**Background**

A young company builds small electric submersibles for inspecting harbours, dams and fish farms. Its customers now want to turn valves, clear debris and place sensors. It needs an underwater six-axis manipulator arm that bolts to its vehicles. The first arms must reach pilot users this season, and their comments may still change the shape.

**Goals**

- Carry 5 kg in air, with the load's centre 100 mm in front of the tool face.
- Reach at least 700 mm from the shoulder axis to the tool face.
- Turn every joint at least ±140°, at 100°/s or more.
- Hold position when power fails, and know its pose at power-up without moving.
- Have nothing along the arm that catches weed, nets or tether.
- Let a workshop change a joint's seals without scrapping other parts.

**Constraints**

- Salt water to 200 m, IP68, −2 to 40 °C; deck work in air at 40 °C.
- Mass at most 27 kg in air, for a two-person lift.
- Wrist bodies at most 85 mm in diameter, to work between valve handles.
- Host plate, mounted level: twelve M6 on a 157 mm circle, and two 6 mm pins on a 140 mm circle at 15° and 225° from one bolt.
- Tool face to ISO 9409-1-50-4-M6, with 48 V, 1 A and a serial link for the tool.
- Host supply: 48 V DC, 400 W in normal work, 15 A lasting and 30 A for 3 s. It accepts returned braking energy, and provides CAN and two stop channels.
- 60 arms a year, at a build cost of about €30,000 each.
- The maker has sheet-metal, welding, turning, milling and assembly bays. Local suppliers offer casting, forging, moulding, extrusion, grinding, plating, circuit boards and catalogue machine parts.

The designer's answer:

**What the arm must hold, dry and wet**

The worst lift is on deck, with no buoyancy. I choose 394 mm for the upper arm, 290 mm for the forearm and 111 mm between wrist axes, with the tool face 77 mm from the last crossing. Turned the worst way, the load's centre lies 394 + 290 + √(111² + 177²) = 893 mm from the shoulder. The payload alone makes 5 × 9.81 × 0.893 = 44 N m there. With the arm's own weight I estimate 100 N m at the shoulder, 43 at the elbow and 12 at the first wrist.

At 200 m the sea adds 20 bar, or 2 MPa. An oil-filled arm with a compensator could have thinner walls, but its motors would churn oil and its electronics would have to survive pressure. A dry shell with a 6 mm wall at 125 mm diameter sees only 2 × 62.5 / 6 = 21 MPa of hoop stress, so I keep the inside dry at one atmosphere.

**Three parallel axes and an offset wrist**

One upright axis is followed by three level, parallel ones, then two wrist axes, each square to the one before. A forked in-line wrist would bring the axes closer together, but each fork needs a second sealed bearing opposite its drive. Here every joint is a T: a barrel holds the drive, and a branch square to it leads to a tube or to the neighbouring joint. The forearm runs 136 mm beside the upper arm, which leaves 136 − 40 − 33 = 63 mm between their plain tubes when they fold.

**Six drives in three sizes**

Planetary gears are cheaper, but their backlash is felt at the tool, and several stages make the barrel longer. I choose cup-type strain-wave gears with hollow shafts, so that the harness can pass inside.

- Base and shoulder: size 32, 120:1, 400 W. A motor torque of 1.5 N m × 120 × 0.72 gives 130 N m rated, against 100 at the shoulder. Peak is 250 N m. The upright base axis carries no steady gravity torque.
- Elbow: size 20, 100:1, 250 W. It gives 52 N m rated and 107 peak, against 43.
- Three wrists: size 17, 100:1, 100 W. Each gives 18 N m rated and 45 peak, against 12 at the first. The payload puts 5 × 9.81 × 0.177 = 8.7 N m on the second, and nothing on the tool roll while it is centred.

Using the elbow's drive in the wrists would save a size, but its barrel is 99 mm across and the limit is 85. The small one is 74 mm.

Spring brakes sit on the motor shafts. Through the gears they hold 1.5 × 120 = 180 N m, 0.8 × 100 = 80 N m and 0.2 × 100 = 20 N m, so each static load stays up without power. Absolute rings on motor and output, with a battery-free turn counter, give the pose at power-up.

A crossed-roller bearing carries each output. The sea presses on the sealed area too: 2 MPa on an 80 mm circle is 10 kN at the two large joints. Two spring-energised PTFE seals run on a hard-chromed land of a stainless hub. The outer one rests on a metal wall in its gland, so the sea's thrust goes into the gland.

Eight screws inside the gear clamp each hub to the neighbouring link, and none shows outside. M8 at 30 N m gives about 19 kN; eight at 20 mm radius with 0.15 friction hold 450 N m, well over 250. By the same sum the stainless M4 screws at the tool, at 3 N m, hold only 45 N m, no more than the peak, so I count on the two hardened pins there.

**Shells without patterns**

Stainless shells with these walls would weigh nearly three times as much and break the mass limit. Titanium would suit the sea, but its price works against the €30,000 aim and the stresses don't ask for it. The wetted shells are 6061-T6, hard anodised and painted outside.

At 60 a year castings are possible, but each T needs a pattern and sound metal at 20 bar, and pilot users may change the shape. I mill the T-housings from billet and turn their round features. The bearing seat and gear pilot are fine-bored in one set-up. The last two wrists use the same housing. An upper arm milled whole would need a billet over 500 mm long, so housings and turned tubes are separate.

Flat covers close the barrels. As a simply supported disc, the worst one, at a wrist, sees 1.24 × 2 × (31.5 / 5.5)² = 81 MPa. The sea pushes it onto its seat, so M2 screws are enough to keep it there on deck: the relief valve's 0.5 bar puts at most 0.05 × 10,030 / 8 = 63 N on each.

The upper tube is 80 mm outside and 70 inside. Its weakest section is an O-ring groove at the elbow end, with 1.85 mm of wall; 250 N m bends it to 34 MPa. Ten M5 screws join it to the shoulder. At about 8 kN each they hold 80 kN × 0.15 × 30 mm = 360 N m of twist.

**Wires through turning joints**

An outside cable would snag. Slip rings allow endless turning, which nobody asks for, and would have to fit an 8.5 mm bore in the wrists. Instead two power wires and a signal cable twist up to half a turn each way inside the hollow shafts. Rubber grommets hold both ends, so the plugs feel neither pull nor twist. The tool roll has a grommet at its board only; from there the strands run straight to the tool connector. Each joint has a drive board under its cover.

The host's wet-mate connector enters the back of the base, beside a relief valve and a zinc anode. The tool connector sits in a well behind the standard recess, and a channel leads an angled plug's wire to the rim. There are no hydraulic hoses.

**Building it, and getting back in**

Motor, brake, bearings and motor encoder ring are built as a cartridge. Hub, output bearing and seal gland enter each drive's barrel from the front. The upper tube is screwed to the elbow through its own bore, then to the shoulder with an angle head through the open rear, before the gear goes in. From the base outward, each hub is set on its link, followed by gear, cable tube, output screws, cartridge, encoders, harness and board. Covers come last, then a vacuum test and a pressure test.

For new seals the cover, board, encoder parts and cartridge come out, then the output screws. No bonded joint is broken, but thread lock is, and has to be renewed.

**Check against the brief**

- Payload: met by calculation; the elbow has the least margin, 43 of 52 N m. Seal friction at depth is to be tested.
- Reach: met, 394 + 290 + √(111² + 77²) = 819 mm.
- Range and speed: met joint by joint, ±160° at the elbow and ±180° elsewhere, at 120 to 180°/s. Over a wide vehicle deck the shoulder misses ±140°: the elbow housing touches at arccos(−(159 − 49.5) / 394) = 106°. The buyer must be asked for a narrower deck or a raised base. A folded arm needs its wrist turned clear. Speed under water is to be tested.
- Holding and pose at power-up: met by calculation and by the encoder type; to be tested.
- Snagging: missed as drawn. No cable, hose or screw head stands out along the arm, but a loop of tether can still hang behind a housing. Plug, valve and anode stand out at the base. Before release, the corners between housings and tubes and the base's fittings must be covered, with anode and valve still open to the water, and the covers tested with net and tether. They take folding room and some of the 3 kg left under the mass limit. The model has no covers yet: their shape has to be worked out against the folded arm, and round the host's own plug and cable.
- Seal change: met in layout; to be tried in a workshop.
- 200 m and IP68: shell stresses are low, 81 MPa in the worst sum against a yield of about 240; seals, bearings and T-junctions are to be pressure tested. Corrosion isn't shown: the anode's life has to be worked out.
- Temperature: to be tested. In 40 °C air a holding wrist loses 6.3 W and, at 2.4 K/W, rises 15 K; I estimate 20 K at the shoulder.
- Mass: I estimate 22 to 24 kg, under the limit of 27. To be weighed.
- Wrist diameter: met, 74 mm.
- Host face, tool supply, and the tool face's bolts, pin and recess: met, with twelve 6.6 mm holes on 157 mm, pin holes on 140 mm, 1 A on 3 A contacts, and four M6 on 50 mm round a 31.5 mm recess. The tool face's rim is missed, 74 mm against the standard's 63: the flange must be redrawn.
- Supply: not shown. All drives at rated torque and full speed, with brakes and tool, draw about 29 A, an estimate too close to 30, and a full turn at 120°/s takes all of the 3 s, without starting and stopping. The controller must cap the total at 30 A, and at 15 A after 3 s. The 400 W of normal work is to be tested.
- Cost: not costed; quotes must be added up before release. Aluminium shells, catalogue drives and the shared wrist housing serve it.
- Volume and first arms: the made parts need no patterns or moulds; the delivery of bought drives is to be confirmed.

Some weak spots stay open. There are no hard stops: software protects the harness and keeps the links apart, which would meet with the elbow folded near its limit. Mechanical stops or an independent limit must be added. On deck the links could crush a hand, and that I don't accept. So every power-up starts the arm in a slow mode of 6°/s a joint, and the controller gives full speed only on the pilot's command, with nobody in reach. Even with all joints adding up, the tool face moves at no more than 0.105 × (0.83 + 0.82 + 0.43 + 0.14 + 0.08) = 0.24 m/s in slow mode. With people in reach, a lead supplied with each arm goes between the host's plug and the base connector. Its hold-to-run switch has a contact in each stop channel: when it is let go, the motors lose their power and the brakes fall in. The crew has to fit that lead. Slow mode and switch aren't in the model yet: they are to be designed, and tested before any arm is released. The inside is one connected room, which allows a single vacuum test but lets one leak spread; what the boards' leak electrodes trigger must be settled. The elbow's twelve M4 tube screws, at about 5.4 kN each, hold an estimated 65 kN × 0.15 × 30 mm = 290 N m of twist against 250; less friction would use that up, so the joint is to be tested in twist. The shoulder's need that angle head.

design.py (build123d, millimetres) builds the pieces and their assembly, and ends with product, the parts list, where each made piece names the folder of its shop programs. Its other words: bodies: what moves as one, the first standing still; joins: how the copies of a body hold; joints: a tree, each at 0 in the pose drawn; couples: gears, screws, belts and cables; cables: drawn only; order: each copy with the way it comes from, and how far; show: about six seconds of the product at work; stands: false if it is held, hung or bolted down; mounted: what a wall, door or bench holds; yearly: how many are made in a year; spec: the ratings, loads, sizes and flows of such a product; drives: what moves each axis; tools: tool points with their payload; tolerances: datums, sizes and fits that matter, by piece. Part 1 of 3:

FILE: design.py
"""Sealed six-axis underwater arm with an offset wrist: 5 kg payload, 200 m depth."""

import math
from collections import defaultdict
from functools import cache, partial
from types import SimpleNamespace

from build123d import *


SHOULDER_HEIGHT = 159
SHOULDER_OFFSET = 164
UPPER_ARM = 394
ELBOW_OFFSET = 136
FOREARM = 290
WRIST_OFFSET = 111
BASE_ANGLE, SHOULDER_ANGLE, ELBOW_ANGLE, WRIST_ANGLE = -6, 30, -90, -30
SEAM = 0.5  # running gap between two links

# ---- Fits, threads and seals
SLIP, SEAL_SLIP = 0.04, 0.1  # off the shaft of each dry pilot; of each wet spigot, which keeps its hard anodising and carries O-rings
GLUE_GAP, SEAL_PRESS, BRAKE_PLAY, BRAKE_FLOAT = 0.03, 0.2, 0.2, 0.8  # the brake's disc is free to slide by BRAKE_FLOAT each way
EDGE, BREAK, LEAD = 0.3, 0.2, 0.6  # broken edge; the same beside a seam; lead-in
RUN_OUT, SEAT_RUN_OUT, GROUND_RUN_OUT = 0.025, 0.012, 0.008  # of a gear's pilots, which have transition fits and are drawn size on size; of the wave generator's bearing seat; of its shaft
FINE, RELIEF, RELIEF_DEPTH = 1, 1.5, 1.5  # pitch of ring threads; their relief, long and on the diameter
CORD, GROOVE_WIDTH, GROOVE_DEPTH = 1.5, 2, 1.15  # O-rings: 23 % squeeze, 77 % fill
SEAL_WIDTH, SEAL_SECTION, SEAL_GAP = 3.5, 4, 0.5  # SEAL_GAP: on the diameter, between the hub and the wall behind a seal
CLIP, CLIP_GROOVE, CLIP_MARGIN, CLIP_DEPTH, CLIP_WALL, CLIP_GAP = 0.8, 0.9, 0.9, 1, 2.5, 20  # the retaining ring before the outer seal; its gap in degrees
BACKING = 2  # the ring behind the inner seal
THIN_BEARING = 4  # width of the 67 series
THIN_OUTSIDE = {12: 18, 15: 21, 17: 23, 20: 27, 25: 32}
THIN_NAME = {12: 6701, 15: 6702, 17: 6703, 20: 6704, 25: 6705}
PITCH = {2: 0.4, 2.5: 0.45, 3: 0.5, 4: 0.7, 5: 0.8, 6: 1, 8: 1.25}
CLEARANCE = {2: 2.4, 2.5: 2.9, 3: 3.4, 4: 4.5, 5: 5.5, 6: 6.6, 8: 9}
HEAD = {2: 3.8, 2.5: 4.5, 3: 5.5, 4: 7, 5: 8.5, 6: 10, 8: 13}  # ISO 4762
KEY = {2: 1.5, 2.5: 2, 3: 2.5, 4: 3, 5: 4, 6: 5, 8: 6}
DOWEL, DOWEL_LENGTH, DOWEL_PLAY = 3, 8, 0.1

# ---- Covers
COVER_RIM, COVER_SPIGOT, COVER_WALL = 4, 6, 3.5
COVER_SCREW, COVER_SCREW_LENGTH, COVER_SINK, COVER_SINK_DEPTH = 2, 6, 4.2, 2.2
COVER_JACK = 3  # two opposite screw holes are tapped for jacking screws

# ---- Common to all drives
OUTPUT_SCREWS, WAVE_SCREWS = 8, 4
AIR = 0.5  # between what turns and what stands
GLAND_LAND, GLAND_GROOVE, SPANNER_HOLE, SPANNER_DEPTH = 4.5, 1.3, 3, 2.5
PIN_ANGLES, PIN_PRESS, PIN_PLAY = (0, 135), 0.02, 0.06  # two pins, tight in the hub, key spigot, hub, flexspline and cable tube together, one way round only
SKIRT, SKIRT_WALL, WAVE_ROOM = 2.5, 1.2, 1
LIP, WASHER, PLATE_PILOT, PLATE_FLANGE, REGISTER = 1, 0.5, 1.5, 3, 1
LEAD_SLOT, LEAD_SLOT_DEPTH = 6, 6
NOTCH, NOTCH_DEPTH = 8, 6  # in a motor case's flange, from the housing's bore: it passes over the branch's strands
EAR, EAR_WIDTH, SMALL_SCREW, EAR_SCREW_LENGTH, BOARD_SCREW_LENGTH = 2, 6, 2.5, 10, 5
RING, RING_HUB, READER_RIM, READER, BOARD = 2, 3.5, 3, 1.6, 1.6
CARRIER_PITCH, CARRIER_FLANGE, CARRIER_PILOT, CARRIER_LENGTH, CARRIER_SLOT = 0.5, 1, 2.5, 5.5, 2
CARRIER_TRAVEL, CARRIER_NUT = 0.6, 2  # the carrier can be set this far each way on its thread; its lock nut
STANDOFF, STANDOFF_FLATS, STANDOFF_STUD, STANDOFF_DEPTH = 5, 4, 8, 4.3
SIGNAL_CABLE, HEAVY_WIRE, LIGHT_WIRE, PHASE_WIRE = 2, 2.2, 1.6, 1.2  # diameters; the wires are PTFE-insulated: AWG 14, 18 (20 from wrist 1 on) and 22
BUSH_LIP, BUSH_FOOT, BUSH_PRESS, STRAND_GRIP, STRAND_WEB = 0.7, 1.5, 0.4, 0.3, 0.6  # a grommet is BUSH_PRESS larger than its seat, and its holes STRAND_GRIP smaller than their strands
ANCHOR_FROM, ANCHOR_LENGTH, ANCHOR_VENT = -7, 6, 2  # the grommet in the link that a joint carries
PAD, PAD_AT = (26, 10), (0, 18)  # thermal pad on a wrist's power stage
BOARD_HOLE, POST_PHASE = 2.7, 30


def joint_size(**sizes):
    """One size of joint, with the stations along its axis: z = 0 is the housing's mouth, +z leads to the cover."""
    s = SimpleNamespace(**sizes)
    s.seal_seat = s.land + 2 * SEAL_SECTION
    s.outer_seal = CLIP_MARGIN + CLIP_GROOVE
    s.inner_seal = s.gland - BACKING - SEAL_WIDTH
    s.bearing_rear = s.gland + s.bearing_width
    s.hub_end = s.bearing_rear + s.nut
    s.boss_seat = s.hub_end + AIR + s.cup_wall - s.boss
    s.gear_rear = s.boss_seat + s.cup_length
    s.ledge = s.gear_rear - s.spline_width
    s.wave_seat = s.gear_rear - s.shaft_flange
    s.wall_front = s.gear_rear + WAVE_ROOM
    s.wall_rear = s.wall_front + LIP + THIN_BEARING
    s.stack_front = s.wall_rear + AIR + s.end_turns
    s.plate_front = s.stack_front + s.stack + s.end_turns + AIR
    s.case_end = s.plate_front + PLATE_PILOT
    s.plate_rear = s.case_end + PLATE_FLANGE
    s.brake_rear = s.plate_rear + s.brake_width
    s.tie_seat = s.gear_rear + s.case_flange if s.case < s.spline else s.plate_rear  # a slim case is held by its flange, a full one by long screws
    s.ring_seat = s.brake_rear - RING_HUB
    s.shaft_end = s.brake_rear - CARRIER_FLANGE
    s.carrier = s.shaft_end + AIR
    s.carrier_end = s.carrier + CARRIER_LENGTH
    s.tube_step = s.carrier + CARRIER_PILOT - CARRIER_TRAVEL
    s.tube_end = s.carrier_end + CARRIER_NUT
    s.reader = s.brake_rear + READER_RIM
    s.board = s.reader + READER + STANDOFF
    s.board_top = s.board + BOARD
    s.spigot_end = s.spigot_length - SEAM
    s.output_head = s.boss_seat + s.boss + s.tube_flange
    s.tail = s.shaft - 0.5
    s.flats = s.tail - 1
    s.ring_bore = s.flats - 0.5
    s.tube_tail = s.tube - 0.2
    s.tube_thread = s.tube - 1
    s.wave_bore = THIN_OUTSIDE[s.tube]
    s.ear_phase = 180 / s.ties + 60
    s.lead_angle = 180 - 180 / s.ties
    s.board_turn = s.lead_angle - 90  # the board's y points at the motor's leads
    return s


# Torques in N m. The gear sets are catalogued at 178 / 459 (size 32), 52 / 107 (20) and 31 / 70 (17); in sizes 32 and 17 the motor sets the joint's rating:
# 1.5 N m x 120 and 0.26 N m x 100, at 70 to 72 %. Level in air, with 5 kg 100 mm out from the flange, the shoulder holds 100, the elbow 43 and wrist 1 12.
LARGE = joint_size(
    size=32, outside=125, blend=4, cover_screws=8, cover_circle=118, bore=113, cover_plate=10,
    gland=13, gland_bore=110, gland_thread=106, land=80, journal=70, bearing_outside=100, bearing_width=13, nut=4,
    spigot=56, spigot_length=16, passage=20, pin=5, pin_length=24, pin_foot=5, pin_circle=46, output_screw=8, output_length=35, output_circle=40,
    ratio=120, cup=81.3, cup_wall=0.7, cup_length=42, boss=3.2, boss_outside=54,
    spline=110, spline_width=14, spline_pilot=90, spline_pilot_length=3, ties=12, tie=5, tie_length=30, tie_circle=100,
    wave_width=9, wave_screw=3, wave_length=12, wave_circle=36, shaft=25, shaft_flange=3.5, shaft_flange_outside=44,
    tube=20, tube_bore=16.5, tube_flange=4, case=90, case_flange=5, ear_circle=85, stator=80, stator_bore=54, stack=16, end_turns=3.5,
    brake=66, brake_width=13, post_circle=58, board_outside=106, board_bore=22, wire=HEAVY_WIRE,
    watts=400, brake_torque=1.5, rated=130, peak=250, grams=dict(gear=890, motor=480, brake=240, bearing=350))
MEDIUM = joint_size(
    size=20, outside=99, blend=4, cover_screws=6, cover_circle=93, bore=87, cover_plate=8,
    gland=13, gland_bore=88, gland_thread=84, land=60, journal=50, bearing_outside=80, bearing_width=13, nut=5,
    spigot=42, spigot_length=14, passage=16, pin=3, pin_length=24, pin_foot=3.5, pin_circle=27, output_screw=5, output_length=35, output_circle=24,
    ratio=100, cup=50.8, cup_wall=0.5, cup_length=29, boss=3, boss_outside=32,
    spline=70, spline_width=7.5, spline_pilot=54, spline_pilot_length=3, ties=12, tie=3, tie_length=50, tie_circle=62,
    wave_width=7, wave_screw=3, wave_length=10, wave_circle=29, shaft=20, shaft_flange=3.5, shaft_flange_outside=36,
    tube=15, tube_bore=11.5, tube_flange=3.5, case=70, case_flange=2, ear_circle=62, stator=55, stator_bore=34, stack=18, end_turns=4,
    brake=55, brake_width=12, post_circle=48, board_outside=84, board_bore=17, wire=LIGHT_WIRE,
    watts=250, brake_torque=0.8, rated=52, peak=107, grams=dict(gear=280, motor=250, brake=150, bearing=270))
SMALL = joint_size(
    size=17, outside=74, blend=3, cover_screws=4, cover_circle=68, bore=63, cover_plate=5.5,
    gland=12, gland_bore=66, gland_thread=63, land=42, journal=35, bearing_outside=60, bearing_width=10, nut=4,
    spigot=28, spigot_length=12, passage=13, pin=2.5, pin_length=20, pin_foot=3, pin_circle=23, output_screw=4, output_length=25, output_circle=20,
    ratio=100, cup=43.2, cup_wall=0.5, cup_length=26.5, boss=3, boss_outside=28,
    spline=60, spline_width=6.5, spline_pilot=48, spline_pilot_length=2.5, ties=6, tie=3, tie_length=16, tie_circle=54,
    wave_width=6, wave_screw=2, wave_length=8, wave_circle=23, shaft=17, shaft_flange=2.5, shaft_flange_outside=28,
    tube=12, tube_bore=8.5, tube_flange=2.5, case=48, case_flange=4, ear_circle=43, stator=38, stator_bore=25, stack=14, end_turns=2.5,
    brake=38, brake_width=9, post_circle=31, board_outside=60, board_bore=12, wire=LIGHT_WIRE,
    watts=100, brake_torque=0.2, rated=18, peak=45, grams=dict(gear=150, motor=85, brake=50, bearing=130))

# ---- T-housings: the branch stands along +x, `front` from the mouth and `rear` from the cover's face, and ends at `reach`
UNDER = 0.4  # a branch as wide as its barrel is this much thinner, so that the blend runs out
BASE_JOINT = SimpleNamespace(s=LARGE, front=92, rear=74, branch=LARGE.outside - UNDER)
SHOULDER = SimpleNamespace(s=LARGE, front=83, rear=62, branch=99, reach=80)
ELBOW = SimpleNamespace(s=MEDIUM, front=80.5, rear=58, branch=MEDIUM.outside - UNDER, reach=66)
ROOT = SimpleNamespace(s=MEDIUM, front=69, rear=60, branch=MEDIUM.outside - UNDER)
WRIST_1 = SimpleNamespace(s=SMALL, front=64, rear=48, branch=72, reach=61)
WRIST = SimpleNamespace(s=SMALL, front=64, rear=48, branch=SMALL.outside - UNDER)
BASE_JOINT.reach = SHOULDER_OFFSET - SHOULDER.front - SEAM
ROOT.reach = ELBOW_OFFSET - ELBOW.front - SEAM
WRIST.reach = WRIST_OFFSET - WRIST.front - SEAM

# ---- Tubes and their flares
UPPER_TUBE, FORE_TUBE, FLARE_BLEND, NOSE_BLEND, FLARE_EDGE, FLARE_LAND = 80, 66, 8, 6, 2, 1.2
# A collar is one piece with its housing: its 45 degree cone starts at `cone`, and blends into a nose of this diameter that ends at `nose`.
# There the tube, a piece of its own, leaves a hairline joint
SHOULDER_COLLAR = SimpleNamespace(cone=82, edge=3, blend=FLARE_BLEND, outside=UPPER_TUBE, nose=95.5)
ELBOW_COLLAR = SimpleNamespace(cone=67, edge=FLARE_EDGE, blend=NOSE_BLEND, outside=80.6, nose=79)
# Their ends: socket, floor (from the housing's axis), screws, cable hole
UPPER_BORE, FORE_BORE, FORE_NECK_BORE, TUBE_FLANGE, ROOM_CORNER, SHOULDER_GAP = 70, 58, 55, 5, 1, 0.2
ELBOW_END = SimpleNamespace(socket=76, floor=55, screws=12, screw=4, length=12, circle=60, hole=52)
SHOULDER_END = SimpleNamespace(socket=ELBOW_END.socket, floor=68.5, screws=ELBOW_END.screws, screw=5, length=16, circle=ELBOW_END.circle, hole=50)
ROOT_END = SimpleNamespace(socket=MEDIUM.bore, floor=57, screws=8, screw=4, length=12, circle=72, hole=60)
WRIST_END = SimpleNamespace(socket=64, floor=43, screws=8, screw=3, length=12, circle=47, hole=39)
TUBE_GROOVES = (2.2, 5.7)
# The shoulder's screws pass through the floor of its socket from a room in the barrel's wall, which stays clear of the gear's ledge
SHOULDER_FLOOR, HEAD_ROOM, HEAD_ROOM_CORNER, LEDGE_CLEAR = 6, 77, 20, 0.5
SCREW_STAND_OFF = 25  # a tube's screws are brought this far behind their seats before they go in
SHOULDER_SEAT, TAPPED_FLANGE = SHOULDER_END.floor - SHOULDER_FLOOR, SHOULDER_END.length - SHOULDER_FLOOR

# ---- Base
FOOT, FOOT_RIM, WAIST, FLARE_TOP, WAIST_TOP = 169, 5.5, 139, 18, 50.5
FOOT_BOLTS, FOOT_CIRCLE, FOOT_BOLT, POCKET, POCKET_FLOOR = 12, 157, 6, 11, 6.5
BASE_TOP = SHOULDER_HEIGHT - BASE_JOINT.front - SEAM
# Two 6 H7 holes under the foot take the host's round and diamond pins
FOOT_PIN, FOOT_PIN_DEPTH, FOOT_PIN_CIRCLE, FOOT_PIN_ANGLES = 6, 8, 140, (15, 225)
# Closure and dry room
RECESS, CLOSURE_FACE, CLOSURE_FLANGE, CLOSURE_SPIGOT, ROOM, ROOM_TOP = 126, 5, 5, 7, 104, 56
CLOSURE_SCREWS, CLOSURE_CIRCLE, CLOSURE_SCREW, CLOSURE_SCREW_LENGTH = 6, 115, 4, 12
CLOSURE_SEAT = CLOSURE_FACE + CLOSURE_FLANGE
CLOSURE_TOP = CLOSURE_SEAT + CLOSURE_SPIGOT
# Connector, relief valve and anode stand on spot faces at the back of the waist, between the foot's bolts
PORT_HEIGHT, PORT_FACE, PORT_STUD = 34.5, 67.5, 15
INLET = SimpleNamespace(angle=105, spot=28, thread=16, pitch=1.5)
VALVE = SimpleNamespace(angle=75, spot=20, thread=10, pitch=1)
ANODE = SimpleNamespace(angle=135, spot=28, thread=5, stud=8, outside=26, height=16)
# The hull bond's terminal lies on a bare spot of the dry room's roof, under the spigot and between two of its screws, and is turned toward the connector
BOND_CIRCLE, BOND_ANGLE, BOND_TURN = 40, 90, 125
TERMINAL = SimpleNamespace(ring=5.5, sheet=0.8, tongue=2.5, length=9, barrel=3, barrel_length=4.5, axis=1.6)
INLET_BOARD, INLET_BOARD_AT, INLET_HOLES, SPACER = (46, 56), (12, 0), (38, 48), 3
INLET_TURN = INLET.angle - 180  # the board's sockets face the connector
INLET_SOCKETS = SimpleNamespace(power_in=(-10, -11), power_out=(18, -5), signal_in=(-19, 10), signal_out=(7, 10))  # all face -x

# ---- Tool end
BAND, FLANGE = 4.5, 8
RIM_SCREWS, RIM_CIRCLE, RIM_SCREW_LENGTH, RIM_POCKET, RIM_POCKET_DEPTH = 12, 68, 8, 5, 4.2
TOOL_CIRCLE, TOOL_SCREW, TOOL_RECESS, TOOL_PIN = 50, 6, 31.5, 6  # ISO 9409-1-50-4-M6
BAND_PILOT, FLANGE_DOWEL_CIRCLE, FLANGE_DOWEL_ANGLE = 2, 50, 90  # the pilot leaves the standard's 6 mm of the recess free
WELL, WELL_DEPTH = 20, 6.5  # the connector's head and its cap lie in this well, behind the recess's floor
OUTLET = SimpleNamespace(thread=14, length=6, head=19, height=2, lock=10, lock_length=4, sleeve=8.5, depth=12, pin=1, pin_circle=4.5, pin_length=7, peg=2, peg_circle=15.5)
CAP, CAP_HEIGHT, CAP_KEY = 13, 2.5, 4
CHANNEL, CHANNEL_DEPTH, CHANNEL_ANGLE = 5, 2.5, 165  # for the tool's lead, from the well to the rim between two screws
BAND_FACE = -SEAM - BAND
TOOL_FACE = BAND_FACE - FLANGE
WELL_FLOOR = BAND_FACE - BAND_PILOT + WELL_DEPTH


# ================================================================ Sketch helpers

def path(points):
    """Lays out a turned contour of (diameter, z) points. A third number breaks that corner: a chamfer, or a radius if it is negative.
    Gives (diameter, z, radius) points, where radius is that of the arc which ends there: positive if it turns left."""
    out = []
    for k, (d, z, *corner) in enumerate(points):
        if not corner:
            out.append((d, z, 0))
            continue
        here = Vector(d / 2, z)
        back, ahead = ((Vector(p[0] / 2, p[1]) - here).normalized() for p in (points[k - 1], points[(k + 1) % len(points)]))
        radius = max(-corner[0], 0)
        leg = radius / math.tan(math.radians(back.get_angle(ahead)) / 2) if radius else corner[0]
        start, end = here + back * leg, here + ahead * leg
        out += [(2 * start.X, start.Y, 0), (2 * end.X, end.Y, math.copysign(radius, ahead.cross(back).Z))]
    return out


def section(points, on=Plane.XZ):
    """The half section inside a closed contour, to revolve."""
    laid = path(points)
    with BuildSketch(on, mode=Mode.PRIVATE) as sketch:
        with BuildLine():
            for (d0, z0, _), (d1, z1, radius) in zip(laid, laid[1:] + laid[:1]):
                if radius:
                    RadiusArc((d0 / 2, z0), (d1 / 2, z1), -radius)
                elif math.hypot(d1 - d0, z1 - z0) > 1e-6:
                    Line((d0 / 2, z0), (d1 / 2, z1))
        make_face()
    return sketch.sketch


def band(inside, outside, z0, z1, corner=None):
    """The contour of a plain ring."""
    broken = (corner,) if corner else ()
    return [(inside, z0, *broken), (outside, z0, *broken), (outside, z1, *broken), (inside, z1, *broken)]


def shaft_groove(bore, z):
    """O-ring groove in a spigot that enters this bore."""
    return band(bore - 2 * GROOVE_DEPTH, bore + 1, z, z + GROOVE_WIDTH)


def bore_groove(shaft, z):
    return band(shaft - 1, shaft + 2 * GROOVE_DEPTH, z, z + GROOVE_WIDTH)


def round_about(circle, count, phase=0):
    return [(circle / 2 * math.cos(a), circle / 2 * math.sin(a)) for a in (math.radians(phase + 360 * k / count) for k in range(count))]


def at_angles(circle, angles, up=1):
    """Uneven spots, as they lie on a face that looks up or down."""
    return [round_about(circle, 1, up * angle)[0] for angle in angles]


def side_face(radius, angle, z):
    """The face that looks outward from the z axis at this angle."""
    way = Vector(*round_about(2, 1, angle)[0])
    return Plane(way * radius + Vector(0, 0, z), x_dir=(0, 0, 1), z_dir=way)


def level(z, up=1):
    """The face at this height that looks up or down; x stays x."""
    return Plane((0, 0, z), x_dir=(1, 0, 0), z_dir=(0, 0, up))


def plain(face, spots, d, depth, through=True, reamed=False):
    """A pattern of holes that enter `face`; depth is that of the full diameter."""
    return SimpleNamespace(face=face, spots=spots, d=d, depth=depth, through=through, reamed=reamed, pitch=None, flat=False)


def tapped(face, spots, d, engaged, through=False, pitch=None):
    """Tapped holes: the thread goes two pitches past the screw's tip."""
    pitch = pitch or PITCH[d]
    depth = engaged if through else round(engaged + 2 * pitch, 1)
    return SimpleNamespace(face=face, spots=spots, d=d, depth=depth, through=through, reamed=False, pitch=pitch, flat=False)


def sunk(face, spots, d, depth):
    return SimpleNamespace(face=face, spots=spots, d=d, depth=depth, through=False, reamed=False, pitch=None, flat=True)


def drilled_depth(h):
    """How deep the drill's full diameter goes."""
    return h.depth + (0 if h.through else 2 * h.pitch if h.pitch else 1 if h.reamed else 0)


def drill_size(h):
    return round(h.d - h.pitch, 2) if h.pitch else round(h.d - (0.1 if h.d <= 3 else 0.2), 1) if h.reamed else h.d


def hole(h):
    """One hole of a pattern as a cutter below z = 0, with the point that the drill leaves."""
    core, deep = drill_size(h), drilled_depth(h)
    if h.through or h.flat:
        return Solid.make_cylinder(h.d / 2, h.depth, level(0, -1))
    point = core / 2 / math.tan(math.radians(70))
    contour = [(0, 0), (h.d, 0), (h.d, -h.depth), (core, -h.depth), (core, -deep), (0, -deep - point)]
    return Solid.revolve(section(contour).face(), 360, Axis.Z)


def holes(patterns):
    """The cutters of these hole patterns, each in its place, to subtract from the part that is being built."""
    return [h.face.location * Pos(*spot) * cutter for h in patterns for cutter in [hole(h)] for spot in h.spots]


def threads(patterns):
    return [{"male": False, "d": h.d, "pitch": h.pitch, "from": list(h.face.from_local_coords((*spot, 0))), "to": list(h.face.from_local_coords((*spot, -h.depth)))}
            for h in patterns if h.pitch for spot in h.spots]


def ring_thread(male, d, z0, z1, pitch=FINE):
    return {"male": male, "d": d, "pitch": pitch, "from": [0, 0, z0], "to": [0, 0, z1]}


def turned(contour, grooves=(), patterns=()):
    """A turned piece about z: its section revolved, then grooves, then holes."""
    with BuildPart() as piece:
        revolve(section(contour), Axis.Z)
        for groove in grooves:
            revolve(section(groove), Axis.Z, mode=Mode.SUBTRACT)
        if patterns:
            add(holes(patterns), mode=Mode.SUBTRACT)
    return piece.part


def shoulder_of(bore, outside, share):
    """The diameter that lies this share of the way across a bearing."""
    return round(bore + (outside - bore) * share, 1)


# ================================================================ Spigots that carry an output hub

def spigot_contour(s):
    """From the link's face to the spigot's end, in the frame of the joint that it enters."""
    return [(s.spigot - SEAL_SLIP, -SEAM), (s.spigot - SEAL_SLIP, s.spigot_end, LEAD)]


def spigot_holes(s, frame=Location()):
    end = Plane(frame * level(s.spigot_end).location)
    return [tapped(end, round_about(s.output_circle, OUTPUT_SCREWS, 180 / OUTPUT_SCREWS), s.output_screw, s.output_length - s.output_head + s.spigot_end),
            plain(end, at_angles(s.pin_circle, PIN_ANGLES), s.pin + PIN_PLAY, s.pin_foot + AIR, through=False, reamed=True)]


# ================================================================ T-housings

def housing_end(h):
    return h.front + h.rear - COVER_RIM


def branch_face(h, reach):
    """The plane across the branch at this distance from the barrel's axis."""
    return Plane((reach, 0, h.front), x_dir=(0, 0, 1), z_dir=(1, 0, 0))


def branch_section(h, contour):
    """A half section about the branch's axis, whose z counts from the barrel's axis."""
    return section(contour, Plane((0, 0, h.front), x_dir=(0, 0, 1), z_dir=(0, 1, 0)))


def branch_axis(h):
    return Axis((0, 0, h.front), (1, 0, 0))


def carried_joint(h):
    """Where the next joint stands on the branch's spigot."""
    return branch_face(h, h.reach + SEAM).location


def gland_thread_span(s):
    return GLAND_LAND + AIR, s.gland - RELIEF


def mouth_contour(s, stock=0):
    """Gland seat, thread, bearing seat and the gear's pilot, from the mouth inward. The last two are fine-bored in line; stock is what they have before, on the diameter"""
    thread_from, _ = gland_thread_span(s)
    seat, pilot, behind = s.bearing_outside - stock, s.spline_pilot - stock, shoulder_of(s.journal, s.bearing_outside, 0.7)
    return [(s.gland_bore + 1, 0), (s.gland_bore, 1), (s.gland_bore, thread_from), (s.gland_thread, thread_from), (s.gland_thread, s.gland),
            (seat, s.gland, EDGE + stock / 2), (seat, s.bearing_rear), (behind, s.bearing_rear), (behind, s.hub_end + 1), (pilot, s.hub_end + 1), (pilot, s.ledge - EDGE)]


def mouth_relief(s):
    return band(s.gland_thread - 2, s.gland_thread + 0.4, s.gland - RELIEF, s.gland)


def rear_contour(h, floor):
    """The barrel's bore from its floor to the cover"""
    return [(h.s.bore, floor), (h.s.bore, housing_end(h) - 1), (h.s.bore + 0.8, housing_end(h))]


def drive_cavity(h):
    s = h.s
    return [(0, 0), *mouth_contour(s), (s.spline_pilot + 2 * EDGE, s.ledge), *rear_contour(h, s.ledge), (0, housing_end(h))]


def cover_holes(h):
    return tapped(level(housing_end(h)), round_about(h.s.cover_circle, h.s.cover_screws), COVER_SCREW, COVER_SCREW_LENGTH - COVER_RIM + COVER_SINK_DEPTH)


def ledge_holes(s):
    return tapped(level(s.ledge), round_about(s.tie_circle, s.ties), s.tie, s.tie_length - s.tie_seat + s.ledge)


def end_spots(end):
    return round_about(end.circle, end.screws, 180 / end.screws)


def end_tapped(face, end, clamped):
    """The side of a tube joint that holds the threads and the dowel."""
    return [tapped(face, end_spots(end), end.screw, end.length - clamped), plain(face, round_about(end.circle, 1), DOWEL, DOWEL_LENGTH / 2, through=False, reamed=True)]


def end_clear(face, end, thick, dowel_at=0):
    """The side of a tube joint that the screws pass through."""
    return [plain(face, end_spots(end), CLEARANCE[end.screw], thick), plain(face, round_about(end.circle, 1, dowel_at), DOWEL + DOWEL_PLAY, thick)]


def barrel_with_branch(h, collar):
    """The outside of a T-housing: barrel, branch and the blend between them. Their rims are broken, but for that of a branch which a collar carries on."""
    with BuildPart() as body:
        Cylinder(h.s.outside / 2, housing_end(h), rotation=(0, 0, 180), align=(Align.CENTER, Align.CENTER, Align.MIN))
        with BuildSketch(branch_face(h, 0)):
            Circle(h.branch / 2)
        extrude(amount=h.reach)
        fillet([e for e in body.edges() if e.geom_type not in (GeomType.LINE, GeomType.CIRCLE)], h.s.blend)
        rims = body.faces().filter_by(Plane.XY) + ([] if collar else body.faces().filter_by(Plane.YZ))
        chamfer([edge for face in rims for edge in face.edges()], BREAK)
    return body.part


def spigot_on_branch(h):
    return [(0, h.reach), *[(d, z + h.reach + SEAM, *corner) for d, z, *corner in spigot_contour(h.s)], (0, h.reach + h.s.spigot_length)]


def cable_way(h):
    return [(0, 0), (h.s.passage, 0), (h.s.passage, h.reach + h.s.spigot_length), (0, h.reach + h.s.spigot_length)]


def socket_contour(end, mouth):
    return [(0, 0), (end.hole, 0), (end.hole, end.floor), (end.socket, end.floor), (end.socket, mouth - LEAD), (end.socket + 2 * LEAD, mouth), (0, mouth)]


def collar_contour(h, collar):
    """From the branch's last full diameter to the nose."""
    cone_top = collar.cone + (h.branch - collar.outside) / 2
    return [(0, h.reach), (h.branch, h.reach), (h.branch, collar.cone, -collar.edge), (collar.outside, cone_top, -collar.blend), (collar.outside, collar.nose, BREAK), (0, collar.nose)]


def head_room_flat():
    """From the branch's axis to the side of the head room that lies toward the gear's ledge."""
    return SHOULDER.front - LARGE.ledge - LEDGE_CLEAR


def head_room_sketch():
    with BuildSketch(branch_face(SHOULDER, SHOULDER_SEAT), mode=Mode.PRIVATE) as sketch:
        Circle(HEAD_ROOM / 2)
        with Locations((-head_room_flat(), 0)):
            Rectangle(HEAD_ROOM, HEAD_ROOM, align=(Align.MAX, Align.CENTER), mode=Mode.SUBTRACT)
        fillet(sketch.vertices().group_by(Axis.X)[0], HEAD_ROOM_CORNER)
    return sketch.sketch


def housing(h, cavity, relief, nose, hollow, patterns):
    with BuildPart() as piece:
        add(barrel_with_branch(h, collar=h is SHOULDER or h is ELBOW))
        if nose:
            revolve(branch_section(h, nose), branch_axis(h))
        revolve(section(cavity), Axis.Z, mode=Mode.SUBTRACT)
        if relief:
            revolve(section(relief), Axis.Z, mode=Mode.SUBTRACT)
        revolve(branch_section(h, hollow), branch_axis(h), mode=Mode.SUBTRACT)
        if h is SHOULDER:
            extrude(head_room_sketch(), amount=-SHOULDER_SEAT / 2, mode=Mode.SUBTRACT)
        add(holes(patterns), mode=Mode.SUBTRACT)
    return piece.part


def shoulder_spots(screwed=True):
    """They lie in line with the elbow's twelve. The two behind the gear's ledge take no screw, and the dowel stands between them."""
    return [spot for spot in end_spots(SHOULDER_END) if (HEAD[SHOULDER_END.screw] / 2 - spot[0] < head_room_flat()) == screwed]


SHOULDER_DOWEL = (-SHOULDER_END.circle / 2, 0)


def branch_holes(h):
    if h is SHOULDER:
        floor = branch_face(h, SHOULDER_END.floor)
        return [plain(floor, shoulder_spots(), CLEARANCE[SHOULDER_END.screw], SHOULDER_FLOOR), plain(floor, [SHOULDER_DOWEL], DOWEL, DOWEL_LENGTH / 2, through=False, reamed=True)]
    if h is ELBOW or h is WRIST_1:
        end = ELBOW_END if h is ELBOW else WRIST_END
        return end_tapped(branch_face(h, end.floor), end, TUBE_FLANGE)
    return spigot_holes(h.s, carried_joint(h))


def root_wall():
    return ROOT.front - ROOT_END.floor, ROOT.front - ROOT_END.floor + TUBE_FLANGE


def root_wall_holes():
    return end_clear(level(root_wall()[0], -1), ROOT_END, TUBE_FLANGE, dowel_at=180)


def housing_holes(h):
    return [cover_holes(h), *(root_wall_holes() if h is ROOT else [ledge_holes(h.s)]), *branch_holes(h)]


def drive_housing(h, nose, hollow):
    return housing(h, drive_cavity(h), mouth_relief(h.s), nose, hollow, housing_holes(h))


def make_base_joint_housing():
    return drive_housing(BASE_JOINT, spigot_on_branch(BASE_JOINT), cable_way(BASE_JOINT))


def make_shoulder_housing():
    return drive_housing(SHOULDER, collar_contour(SHOULDER, SHOULDER_COLLAR), socket_contour(SHOULDER_END, SHOULDER_COLLAR.nose))


def make_elbow_housing():
    return drive_housing(ELBOW, collar_contour(ELBOW, ELBOW_COLLAR), socket_contour(ELBOW_END, ELBOW_COLLAR.nose))


def make_wrist_1_housing():
    return drive_housing(WRIST_1, None, socket_contour(WRIST_END, WRIST_1.reach))


def make_wrist_housing():
    return drive_housing(WRIST, spigot_on_branch(WRIST), cable_way(WRIST))


def root_mouth():
    front, rear = root_wall()
    return [(ROOT_END.socket + 0.8, 0), (ROOT_END.socket, 1), (ROOT_END.socket, front), (ROOT_END.hole, front), (ROOT_END.hole, rear)]


def make_forearm_root():
    cavity = [(0, 0), *root_mouth(), *rear_contour(ROOT, root_wall()[1]), (0, housing_end(ROOT))]
    return housing(ROOT, cavity, None, spigot_on_branch(ROOT), cable_way(ROOT), housing_holes(ROOT))


# ================================================================ Covers: z = 0 is the housing's rear face

def cover_pocket(s):
    return COVER_RIM + COVER_SPIGOT - s.cover_plate


def cover_contour(s):
    """Thick enough that at 20 bar its rim doesn't prise on the small screws."""
    spigot, pocket, floor = s.bore - SEAL_SLIP, s.bore - 2 * COVER_WALL, COVER_RIM - s.cover_plate
    recess = [(pocket, floor, -1), (pocket, -COVER_SPIGOT, EDGE)] if cover_pocket(s) else []
    return [(0, floor), *recess, (spigot, -COVER_SPIGOT, LEAD), (spigot, 0), (s.outside, 0), (s.outside, COVER_RIM, -LEAD), (0, COVER_RIM)]


COVER_GROOVE = -4


def cover_patterns(s):
    spots = round_about(s.cover_circle, s.cover_screws)
    face, jacks = level(COVER_RIM), spots[::s.cover_screws // 2]
    return [plain(face, [spot for spot in spots if spot not in jacks], CLEARANCE[COVER_SCREW], COVER_RIM), tapped(face, jacks, COVER_JACK, COVER_RIM, through=True),
            sunk(face, spots, COVER_SINK, COVER_SINK_DEPTH)]


def make_cover(s):
    return turned(cover_contour(s), [shaft_groove(s.bore, COVER_GROOVE)], cover_patterns(s))


# ================================================================ Tubes: z counts from the axis of the joint at which they start

def upper_tube_room():
    """Where the tube's wide bore starts and ends, between its two inner flanges."""
    return SHOULDER_END.floor + TAPPED_FLANGE, UPPER_ARM - ELBOW_END.floor - TUBE_FLANGE


def upper_tube_contour():
    """Each end is drawn against the floor of its socket, behind two O-rings, so that its screws stay dry."""
    a, b, (room_from, room_to) = SHOULDER_END, ELBOW_END, upper_tube_room()
    start, end = a.floor, UPPER_ARM - b.floor
    foot, step = SHOULDER_COLLAR.nose + SHOULDER_GAP, UPPER_ARM - ELBOW_COLLAR.nose - SHOULDER_GAP
    return [(a.hole, start, EDGE), (a.socket - SEAL_SLIP, start, LEAD), (a.socket - SEAL_SLIP, foot), (UPPER_TUBE, foot, BREAK), (UPPER_TUBE, step, BREAK), (b.socket - SEAL_SLIP, step),
            (b.socket - SEAL_SLIP, end, LEAD), (b.hole, end, EDGE), (b.hole, room_to), (UPPER_BORE, room_to, -ROOM_CORNER), (UPPER_BORE, room_from, -ROOM_CORNER), (a.hole, room_from)]


def upper_tube_grooves():
    """Bore and lower flank of each O-ring groove."""
    return [(SHOULDER_END.socket, SHOULDER_END.floor + g) for g in TUBE_GROOVES] + [(ELBOW_END.socket, UPPER_ARM - ELBOW_END.floor - GROOVE_WIDTH - g) for g in TUBE_GROOVES]


def upper_tube_patterns():
    """A long straight bit reaches the elbow's twelve screws through the twelve holes of the other flange."""
    foot = level(SHOULDER_END.floor, -1)
    screwed = tapped(foot, shoulder_spots(), SHOULDER_END.screw, TAPPED_FLANGE, through=True)
    return [screwed, plain(foot, shoulder_spots(screwed=False), drill_size(screwed), TAPPED_FLANGE), plain(foot, [SHOULDER_DOWEL], DOWEL + DOWEL_PLAY, TAPPED_FLANGE),
            *end_clear(level(UPPER_ARM - ELBOW_END.floor), ELBOW_END, TUBE_FLANGE)]


def make_upper_arm_tube():
    return turned(upper_tube_contour(), [shaft_groove(*g) for g in upper_tube_grooves()], upper_tube_patterns())


def fore_tube_contour():
    a, b = ROOT_END, WRIST_END
    neck, collar, end = ROOT.front + SHOULDER_GAP, FOREARM - WRIST_1.reach - SHOULDER_GAP, FOREARM - b.floor
    neck_top, collar_foot = neck + FLARE_LAND + (MEDIUM.outside - FORE_TUBE) / 2, collar - FLARE_LAND - (WRIST_1.branch - FORE_TUBE) / 2
    return [(FORE_BORE, a.floor, LEAD), (a.socket - SEAL_SLIP, a.floor, LEAD), (a.socket - SEAL_SLIP, neck), (MEDIUM.outside, neck, BREAK), (MEDIUM.outside, neck + FLARE_LAND, -FLARE_EDGE),
            (FORE_TUBE, neck_top, -FLARE_BLEND), (FORE_TUBE, collar_foot, -FLARE_BLEND / 2), (WRIST_1.branch, collar - FLARE_LAND, -FLARE_EDGE), (WRIST_1.branch, collar, BREAK),
            (b.socket - SEAL_SLIP, collar), (b.socket - SEAL_SLIP, end, LEAD), (b.hole, end, EDGE), (b.hole, end - TUBE_FLANGE), (FORE_NECK_BORE, end - TUBE_FLANGE, -ROOM_CORNER),
            (FORE_NECK_BORE, collar - 5), (FORE_BORE, collar - 8)]


def fore_tube_grooves():
    return [(ROOT_END.socket, ROOT_END.floor + g) for g in TUBE_GROOVES] + [(WRIST_END.socket, FOREARM - WRIST_END.floor - GROOVE_WIDTH - g) for g in TUBE_GROOVES]


def fore_tube_patterns():
    return end_tapped(level(ROOT_END.floor, -1), ROOT_END, TUBE_FLANGE) + end_clear(level(FOREARM - WRIST_END.floor), WRIST_END, TUBE_FLANGE)


def make_forearm_tube():
    return turned(fore_tube_contour(), [shaft_groove(*g) for g in fore_tube_grooves()], fore_tube_patterns())


# ================================================================ Base

BASE_JOINT_AT = Pos(0, 0, BASE_TOP + SEAM)


def base_contour():
    spigot = [(d, z + BASE_TOP + SEAM, *corner) for d, z, *corner in spigot_contour(LARGE)]
    return [(RECESS, 0, LEAD), (FOOT, 0, EDGE), (FOOT, FOOT_RIM, -1), (WAIST, FLARE_TOP, -4), (WAIST, WAIST_TOP, -3), (LARGE.outside, BASE_TOP), *spigot,
            (LARGE.passage, BASE_TOP + LARGE.spigot_length, LEAD), (LARGE.passage, ROOM_TOP, 2), (ROOM, ROOM_TOP, -3), (ROOM, CLOSURE_SEAT, LEAD), (RECESS, CLOSURE_SEAT)]


def foot_holes():
    spots = round_about(FOOT_CIRCLE, FOOT_BOLTS)
    return [sunk(level(FLARE_TOP), spots, POCKET, FLARE_TOP - POCKET_FLOOR), plain(level(0, -1), spots, CLEARANCE[FOOT_BOLT], POCKET_FLOOR)]


def closure_seat_holes():
    return [tapped(level(CLOSURE_SEAT, -1), round_about(CLOSURE_CIRCLE, CLOSURE_SCREWS, 30), CLOSURE_SCREW, CLOSURE_SCREW_LENGTH - CLOSURE_FLANGE)]


def foot_pin_holes():
    return [plain(level(0, -1), at_angles(FOOT_PIN_CIRCLE, FOOT_PIN_ANGLES, -1), FOOT_PIN, FOOT_PIN_DEPTH, through=False, reamed=True)]


def bond_holes():
    return [tapped(level(ROOM_TOP, -1), at_angles(BOND_CIRCLE, [BOND_ANGLE], -1), SMALL_SCREW, BOARD_SCREW_LENGTH - TERMINAL.sheet)]


def port_face(port):
    return side_face(PORT_FACE, port.angle, PORT_HEIGHT)


def port_holes(port, angle):
    """The spot face and thread of a port that looks this way; the anode's is blind."""
    face, deep = side_face(PORT_FACE, angle, PORT_HEIGHT), WAIST / 2 + 1 - PORT_FACE
    thread = tapped(face, [(0, 0)], port.thread, port.stud) if port is ANODE else tapped(face, [(0, 0)], port.thread, PORT_FACE - ROOM / 2 + 1, through=True, pitch=port.pitch)
    return [sunk(face.offset(deep), [(0, 0)], port.spot, deep), thread]


def base_patterns():
    return foot_holes() + foot_pin_holes() + spigot_holes(LARGE, BASE_JOINT_AT) + closure_seat_holes() + bond_holes() + [h for port in (INLET, VALVE, ANODE) for h in port_holes(port, port.angle)]


def make_base():
    return turned(base_contour(), [], base_patterns())


CLOSURE_GROOVE = CLOSURE_SEAT + 2.5


def closure_contour():
    return [(0, CLOSURE_FACE), (RECESS - 1, CLOSURE_FACE, EDGE), (RECESS - 1, CLOSURE_SEAT, LEAD), (ROOM - SEAL_SLIP, CLOSURE_SEAT), (ROOM - SEAL_SLIP, CLOSURE_TOP, LEAD), (0, CLOSURE_TOP)]


def inlet_board_spots():
    corners = [Vector(INLET_BOARD_AT[0] + i * INLET_HOLES[0] / 2, INLET_BOARD_AT[1] + j * INLET_HOLES[1] / 2) for i in (-1, 1) for j in (-1, 1)]
    return [tuple(corner.rotate(Axis.Z, INLET_TURN))[:2] for corner in corners]


def closure_patterns():
    """Two of its own screws, put into the tapped holes of the flange, jack the closure out of its bore."""
    wet = level(CLOSURE_FACE, -1)
    return [plain(wet, round_about(CLOSURE_CIRCLE, CLOSURE_SCREWS, 30), CLEARANCE[CLOSURE_SCREW], CLOSURE_FLANGE),
            tapped(wet, round_about(CLOSURE_CIRCLE, 2), CLOSURE_SCREW, CLOSURE_FLANGE, through=True),
            tapped(level(CLOSURE_TOP), inlet_board_spots(), SMALL_SCREW, EAR_SCREW_LENGTH - BOARD - SPACER)]


def make_base_closure():
    return turned(closure_contour(), [shaft_groove(ROOM, CLOSURE_GROOVE)], closure_patterns())


# ================================================================ Tool end, in the frame of the last joint

def adapter_contour():
    s, pilot = SMALL, TOOL_RECESS - SLIP
    return [(0, BAND_FACE - BAND_PILOT), (pilot, BAND_FACE - BAND_PILOT, EDGE), (pilot, BAND_FACE), (s.outside, BAND_FACE, BREAK), (s.outside, -SEAM, BREAK), *spigot_contour(s), (0, s.spigot_end)]


def flange_dowel_spot():
    return at_angles(FLANGE_DOWEL_CIRCLE, [FLANGE_DOWEL_ANGLE])


def adapter_patterns():
    nose, floor, under = level(BAND_FACE - BAND_PILOT, -1), level(WELL_FLOOR, -1), level(BAND_FACE, -1)
    outlet = tapped(floor, [(0, 0)], OUTLET.thread, OUTLET.length, pitch=FINE)
    return [sunk(nose, [(0, 0)], WELL, WELL_DEPTH), plain(floor, [(0, 0)], drill_size(outlet), SMALL.spigot_end - WELL_FLOOR), outlet,
            tapped(under, round_about(RIM_CIRCLE, RIM_SCREWS), SMALL_SCREW, BAND, through=True),
            plain(under, at_angles(FLANGE_DOWEL_CIRCLE, [FLANGE_DOWEL_ANGLE], -1), DOWEL + PIN_PLAY, BAND, reamed=True), *spigot_holes(SMALL)]


def channel_sketch():
    """The way for the tool's lead, half in the band and half in the flange. It lies behind the tool's pilot, and drains the well too."""
    with BuildSketch(level(BAND_FACE - BAND_PILOT), mode=Mode.PRIVATE) as sketch:
        with PolarLocations(SMALL.outside / 2, 1, CHANNEL_ANGLE):
            Rectangle(SMALL.outside, CHANNEL)
    return sketch.sketch


def make_tool_adapter():
    """The dark band: it closes the last hub, and carries the flange."""
    with BuildPart() as piece:
        revolve(section(adapter_contour()), Axis.Z)
        extrude(channel_sketch(), amount=BAND_PILOT + CHANNEL_DEPTH, mode=Mode.SUBTRACT)
        add(holes(adapter_patterns()), mode=Mode.SUBTRACT)
    return piece.part


def flange_contour():
    return [(TOOL_RECESS, TOOL_FACE, LEAD), (SMALL.outside, TOOL_FACE, LEAD), (SMALL.outside, BAND_FACE, BREAK), (TOOL_RECESS, BAND_FACE, LEAD)]


def flange_patterns():
    face = level(TOOL_FACE, -1)
    return [plain(level(TOOL_FACE + RIM_POCKET_DEPTH, -1), round_about(RIM_CIRCLE, RIM_SCREWS), CLEARANCE[SMALL_SCREW], FLANGE - RIM_POCKET_DEPTH),
            tapped(face, round_about(TOOL_CIRCLE, 4, 45), TOOL_SCREW, FLANGE, through=True), plain(face, round_about(TOOL_CIRCLE, 1), TOOL_PIN, FLANGE, reamed=True),
            plain(level(BAND_FACE), flange_dowel_spot(), DOWEL, DOWEL_LENGTH / 2, through=False, reamed=True)]


def make_tool_flange():
    with BuildPart() as piece:
        revolve(section(flange_contour()), Axis.Z)
        with BuildSketch(level(TOOL_FACE)):
            with PolarLocations(RIM_CIRCLE / 2 + RIM_POCKET / 2, RIM_SCREWS):
                SlotCenterToCenter(RIM_POCKET, RIM_POCKET)
        extrude(amount=RIM_POCKET_DEPTH, mode=Mode.SUBTRACT)
        extrude(channel_sketch(), amount=BAND_PILOT, mode=Mode.SUBTRACT)
        add(holes(flange_patterns()), mode=Mode.SUBTRACT)
    return piece.part

# ================================================================ The made pieces of a drive, in its frame

def hub_thread(s):
    """Diameter, start and end of the ring nut's thread."""
    return s.journal - 1, s.bearing_rear, s.hub_end


def hub_contour(s):
    thread = hub_thread(s)[0]
    return [(s.spigot, 0, LEAD), (s.land - 1, 0), (s.land, 1.4), (s.land, s.gland), (s.journal, s.gland), (s.journal, s.bearing_rear - RELIEF, EDGE), (thread, s.bearing_rear - RELIEF),
            (thread, s.hub_end, LEAD), (s.boss_outside, s.hub_end, EDGE), (s.boss_outside, s.boss_seat), (s.passage, s.boss_seat, EDGE), (s.passage, s.spigot_end, EDGE), (s.spigot, s.spigot_end)]


HUB_GROOVES = (1.8, 5.3)


def hub_relief(s):
    thread, start, _ = hub_thread(s)
    return band(thread - RELIEF_DEPTH, thread + 1, start - RELIEF, start)


def output_spots(s):
    return round_about(s.output_circle, OUTPUT_SCREWS, 180 / OUTPUT_SCREWS)


def hub_patterns(s):
    floor = level(s.spigot_end, -1)
    return [plain(floor, output_spots(s), CLEARANCE[s.output_screw], s.boss_seat - s.spigot_end),
            plain(floor, at_angles(s.pin_circle, PIN_ANGLES, -1), s.pin - PIN_PRESS, s.boss_seat - s.spigot_end, reamed=True)]


def make_output_hub(s):
    """Its land is hard chromed to 65 HRC and polished for the seals' lips."""
    return turned(hub_contour(s), [hub_relief(s), *[bore_groove(s.spigot, z) for z in HUB_GROOVES]], hub_patterns(s))


def backing_outside(s):
    return s.bearing_outside - 3


def gland_contour(s):
    """A seat for a seal at each end, and a wall between them that takes the sea's thrust on the outer one."""
    bore, mouth, wall, floor = s.land + SEAL_GAP, s.seal_seat + 2 * EDGE, s.outer_seal + SEAL_WIDTH, s.gland - BACKING
    thread_to, rim = gland_thread_span(s)[1], s.gland - AIR
    return [(mouth, 0, EDGE), (s.gland_bore - SEAL_SLIP, 0, EDGE), (s.gland_bore - SEAL_SLIP, GLAND_LAND, EDGE), (s.gland_thread, GLAND_LAND), (s.gland_thread, thread_to, LEAD),
            (s.bearing_outside - 0.6, thread_to), (s.bearing_outside - 0.6, rim), (backing_outside(s), rim, EDGE), (backing_outside(s), floor), (s.seal_seat, floor, EDGE), (s.seal_seat, s.inner_seal),
            (bore, s.inner_seal), (bore, wall), (s.seal_seat, wall), (s.seal_seat, s.outer_seal + LEAD), (mouth, s.outer_seal)]


def clip_groove(s):
    return band(s.seal_seat - 1, s.seal_seat + 2 * CLIP_DEPTH, CLIP_MARGIN, s.outer_seal)


def gland_relief(s):
    return band(s.gland_thread - RELIEF_DEPTH, s.gland_thread + 1, GLAND_LAND, GLAND_LAND + RELIEF)


def gland_patterns(s):
    circle = round((s.seal_seat + 2 * CLIP_DEPTH + s.gland_thread) / 2)
    return [plain(level(0, -1), round_about(circle, 4, 45), SPANNER_HOLE, SPANNER_DEPTH, through=False)]


def make_seal_gland(s):
    """Of the housing's own alloy and hard anodised like it, so that no unlike metals meet in the wet crevice before its O-ring."""
    return turned(gland_contour(s), [shaft_groove(s.gland_bore, GLAND_GROOVE), gland_relief(s), clip_groove(s)], gland_patterns(s))


def backing_contour(s):
    bore, outside, front, nose = s.land + SEAL_GAP, backing_outside(s) - SLIP, s.gland - BACKING, shoulder_of(s.journal, s.bearing_outside, 0.7)
    return [(bore, front), (outside, front, EDGE), (outside, s.gland), (nose, s.gland), (nose, s.gland - AIR), (bore, s.gland - AIR)]


def make_backing_ring(s):
    """Backs the inner seal. The gland centres it, and clamps it against the output bearing's outer ring."""
    return turned(backing_contour(s))


def nut_outside(s):
    return s.journal + 10


def nut_contour(s):
    return [(hub_thread(s)[0], s.bearing_rear), (nut_outside(s), s.bearing_rear, LEAD), (nut_outside(s), s.hub_end, EDGE), (hub_thread(s)[0], s.hub_end)]


def nut_patterns(s):
    return [plain(level(s.hub_end), round_about(s.journal + 4.5, 4), SPANNER_HOLE - 0.5, s.nut / 2, through=False)]


def make_ring_nut(s):
    return turned(nut_contour(s), [], nut_patterns(s))


def tube_bearing_at(s):
    return s.wave_seat - s.wave_width


def cable_tube_contour(s):
    pilot, flange, start, journal_end = s.passage - SLIP / 2, s.boss_seat + s.boss, s.spigot_end + AIR, tube_bearing_at(s) + THIN_BEARING + 1
    return [(s.tube_bore, start, EDGE), (pilot, start, EDGE), (pilot, flange), (s.boss_outside, flange, EDGE), (s.boss_outside, s.output_head, EDGE), (s.tube - SLIP, s.output_head),
            (s.tube - SLIP, journal_end), (s.tube_tail, journal_end + 1), (s.tube_tail, s.tube_step), (s.tube_thread, s.tube_step), (s.tube_thread, s.tube_end, EDGE), (s.tube_bore, s.tube_end, EDGE)]


def tube_relief(s):
    return band(s.tube_thread - 0.7, s.tube, s.tube_step, s.tube_step + 2 * CARRIER_PITCH)


def cable_tube_patterns(s):
    face = level(s.boss_seat + s.boss, -1)
    return [plain(face, output_spots(s), CLEARANCE[s.output_screw], s.tube_flange), plain(face, at_angles(s.pin_circle, PIN_ANGLES, -1), s.pin + PIN_PLAY, s.tube_flange, reamed=True)]


def make_cable_tube(s):
    """Turns with the output: it clamps the flexspline, shields the harness from the rotor, and carries the output encoder's ring."""
    return turned(cable_tube_contour(s), [tube_relief(s)], cable_tube_patterns(s))


def carrier_contour(s):
    pilot, step, face = s.tube_tail + SLIP / 2, s.carrier + CARRIER_PILOT, s.carrier + CARRIER_FLANGE
    return [(pilot, s.carrier, EDGE), (s.shaft, s.carrier), (s.shaft, face), (s.tube + 2, face), (s.tube + 2, s.carrier_end, EDGE), (s.tube_thread, s.carrier_end), (s.tube_thread, step), (pilot, step)]


def slotted(s, contour, top):
    with BuildPart() as piece:
        revolve(section(contour), Axis.Z)
        with BuildSketch(level(top)):  # slot for a driver
            Rectangle(s.shaft, CARRIER_SLOT)
        extrude(amount=-CARRIER_SLOT / 2, mode=Mode.SUBTRACT)
    return piece.part


def make_ring_carrier(s):
    """Holds the output encoder's ring. It is turned on the cable tube's fine thread until a gauge on the brake's face shows the reading gap within 0.05, and then locked by its nut.
    That sets its gap to the rotor shaft too, whatever the widths of gear, bearing and brake."""
    return slotted(s, carrier_contour(s), s.carrier_end)


def carrier_nut_contour(s):
    return [(s.tube_thread, s.carrier_end), (s.tube + 2, s.carrier_end), (s.tube + 2, s.tube_end, EDGE), (s.tube_thread, s.tube_end)]


def make_carrier_nut(s):
    return slotted(s, carrier_nut_contour(s), s.tube_end)


def lip_bore(s):
    return shoulder_of(s.shaft, THIN_OUTSIDE[s.shaft], 0.7)


def case_contour(s, stock=0):
    """The bearing's seat is fine-bored true to the skirt; stock is what it has before, on the diameter."""
    skirt, recess, seat, step = s.spline + 2 * SKIRT_WALL, round(s.cup + 1.5), THIN_OUTSIDE[s.shaft] - stock, s.stator - 1.5
    flange = s.gear_rear + s.case_flange
    return [(s.spline, s.gear_rear - SKIRT, EDGE), (skirt, s.gear_rear - SKIRT), (skirt, flange, EDGE), (s.case, flange), (s.case, s.case_end, EDGE),
            (s.stator, s.case_end, LEAD), (s.stator, s.stack_front), (step, s.stack_front), (step, s.wall_rear), (seat, s.wall_rear, EDGE + stock / 2), (seat, s.wall_front + LIP),
            (lip_bore(s), s.wall_front + LIP), (lip_bore(s), s.wall_front), (recess, s.wall_front), (recess, s.gear_rear), (s.spline, s.gear_rear)]


def ear_spots(s):
    return round_about(s.ear_circle, 3, s.ear_phase)


def tie_holes(s, top, bottom):
    return plain(level(top), round_about(s.tie_circle, s.ties), CLEARANCE[s.tie], top - bottom)


def case_patterns(s):
    return [tie_holes(s, min(s.tie_seat, s.case_end), s.gear_rear), tapped(level(s.case_end), ear_spots(s), SMALL_SCREW, EAR_SCREW_LENGTH - EAR - PLATE_FLANGE)]


def notch_ends(s):
    """A flange that fills the housing's bore has a notch between two tie screws: its middle line, from outside the flange inward."""
    return [at_angles(d, [180 / s.ties])[0] for d in (s.bore + 2 * NOTCH, s.bore - 2 * NOTCH_DEPTH + NOTCH)]


def make_motor_case(s):
    with BuildPart() as piece:
        revolve(section(case_contour(s)), Axis.Z)
        with BuildSketch(level(s.case_end)):  # slot for the motor's leads
            with PolarLocations(s.ear_circle / 2, 1, s.lead_angle):
                Rectangle(s.case - s.stator + 2, LEAD_SLOT)
        extrude(amount=-LEAD_SLOT_DEPTH, mode=Mode.SUBTRACT)
        if s.case < s.spline:
            with BuildSketch(level(s.gear_rear - SKIRT)):  # notch for the harness
                SlotArc(Edge.make_line(*notch_ends(s)), NOTCH)
            extrude(amount=SKIRT + s.case_flange, mode=Mode.SUBTRACT)
        add(holes(case_patterns(s)), mode=Mode.SUBTRACT)
    return piece.part


def brake_register(s):
    return THIN_OUTSIDE[s.shaft] + 4


def plate_contour(s):
    seat, spigot = THIN_OUTSIDE[s.shaft], brake_register(s) - SLIP
    return [(seat, s.plate_front, EDGE), (s.stator, s.plate_front, EDGE), (s.stator, s.case_end), (s.case, s.case_end, EDGE), (s.case, s.plate_rear, EDGE),
            (spigot, s.plate_rear), (spigot, s.plate_rear + REGISTER, EDGE), (lip_bore(s) - 1, s.plate_rear + REGISTER), (lip_bore(s) - 1, s.plate_rear), (seat, s.plate_rear)]


def plate_patterns(s):
    ties = [tie_holes(s, s.plate_rear, s.case_end)] if s.tie_seat == s.plate_rear else []
    return [*ties, plain(level(s.plate_rear), ear_spots(s), CLEARANCE[SMALL_SCREW], PLATE_FLANGE)]


def make_rear_plate(s):
    return turned(plate_contour(s), [], plate_patterns(s))


def journal_span(s):
    return s.wall_front + LIP, s.plate_front + THIN_BEARING + AIR


def shaft_contour(s, stock=0):
    """The journal of both bearings and the wave generator's pilot are ground in one holding; stock is what they have before, on the diameter.
    The wheel's corner radius lies inside the chamfers of bearing and cam, and isn't drawn"""
    nose, flange_rear, bore, (journal_from, journal_end) = tube_bearing_at(s) + THIN_BEARING, s.gear_rear, s.tube + 1, journal_span(s)
    collar, relief, pilot, journal = shoulder_of(s.shaft, THIN_OUTSIDE[s.shaft], 0.3), shoulder_of(s.tube, s.wave_bore, 0.6), s.wave_bore + stock, s.shaft + stock
    return [(relief, nose), (pilot, nose, EDGE + stock / 2), (pilot, s.wave_seat), (s.shaft_flange_outside, s.wave_seat, EDGE), (s.shaft_flange_outside, flange_rear, EDGE),
            (collar, flange_rear), (collar, journal_from), (journal, journal_from), (journal, journal_end - stock), (s.tail, journal_end + AIR), (s.tail, s.ring_seat),
            (s.ring_bore - GLUE_GAP, s.ring_seat), (s.ring_bore - GLUE_GAP, s.shaft_end, EDGE), (bore, s.shaft_end, EDGE), (bore, nose + AIR), (relief, nose + AIR)]


def wave_spots(s):
    return round_about(s.wave_circle, WAVE_SCREWS, 45)


def shaft_patterns(s):
    return [tapped(level(s.wave_seat, -1), wave_spots(s), s.wave_screw, s.shaft_flange, through=True)]


def make_rotor_shaft(s):
    with BuildPart() as piece:
        revolve(section(shaft_contour(s)), Axis.Z)
        with BuildSketch(level(s.plate_rear + REGISTER)):  # two flats drive the brake's disc
            with Locations((0, s.flats / 2 + 1), (0, -s.flats / 2 - 1)):
                Rectangle(s.shaft, 2)
        extrude(amount=s.brake_width, mode=Mode.SUBTRACT)
        add(holes(shaft_patterns(s)), mode=Mode.SUBTRACT)
    return piece.part


def post_spots(s, on_board=False):
    return round_about(s.post_circle, 3, POST_PHASE + (0 if on_board else s.board_turn))


def sockets(s):
    """Radius and angle of each socket on a drive board. Those of the hollow shaft lie on top and face the centre; the rest hang underneath."""
    rim, apart = s.board_outside / 2, round(math.degrees(20 / s.board_outside))
    return SimpleNamespace(shaft_power=(s.board_bore / 2 + (13 if s is SMALL else 20), 210), shaft_signal=(s.board_bore / 2 + 14, 330),
                           branch_power=(rim - 4, apart + 5 - s.board_turn), branch_signal=(rim - 5, -apart - s.board_turn),
                           motor=(rim - 4.5, 90), brake=(rim - 5, 135), encoder=(rim - 5, 175))


def make_drive_board(s):
    with BuildPart() as piece:
        with BuildSketch():
            Circle(s.board_outside / 2)
            Circle(s.board_bore / 2, mode=Mode.SUBTRACT)
            with Locations(*post_spots(s, on_board=True)):
                Circle(BOARD_HOLE / 2, mode=Mode.SUBTRACT)
        extrude(amount=BOARD)
    return piece.part
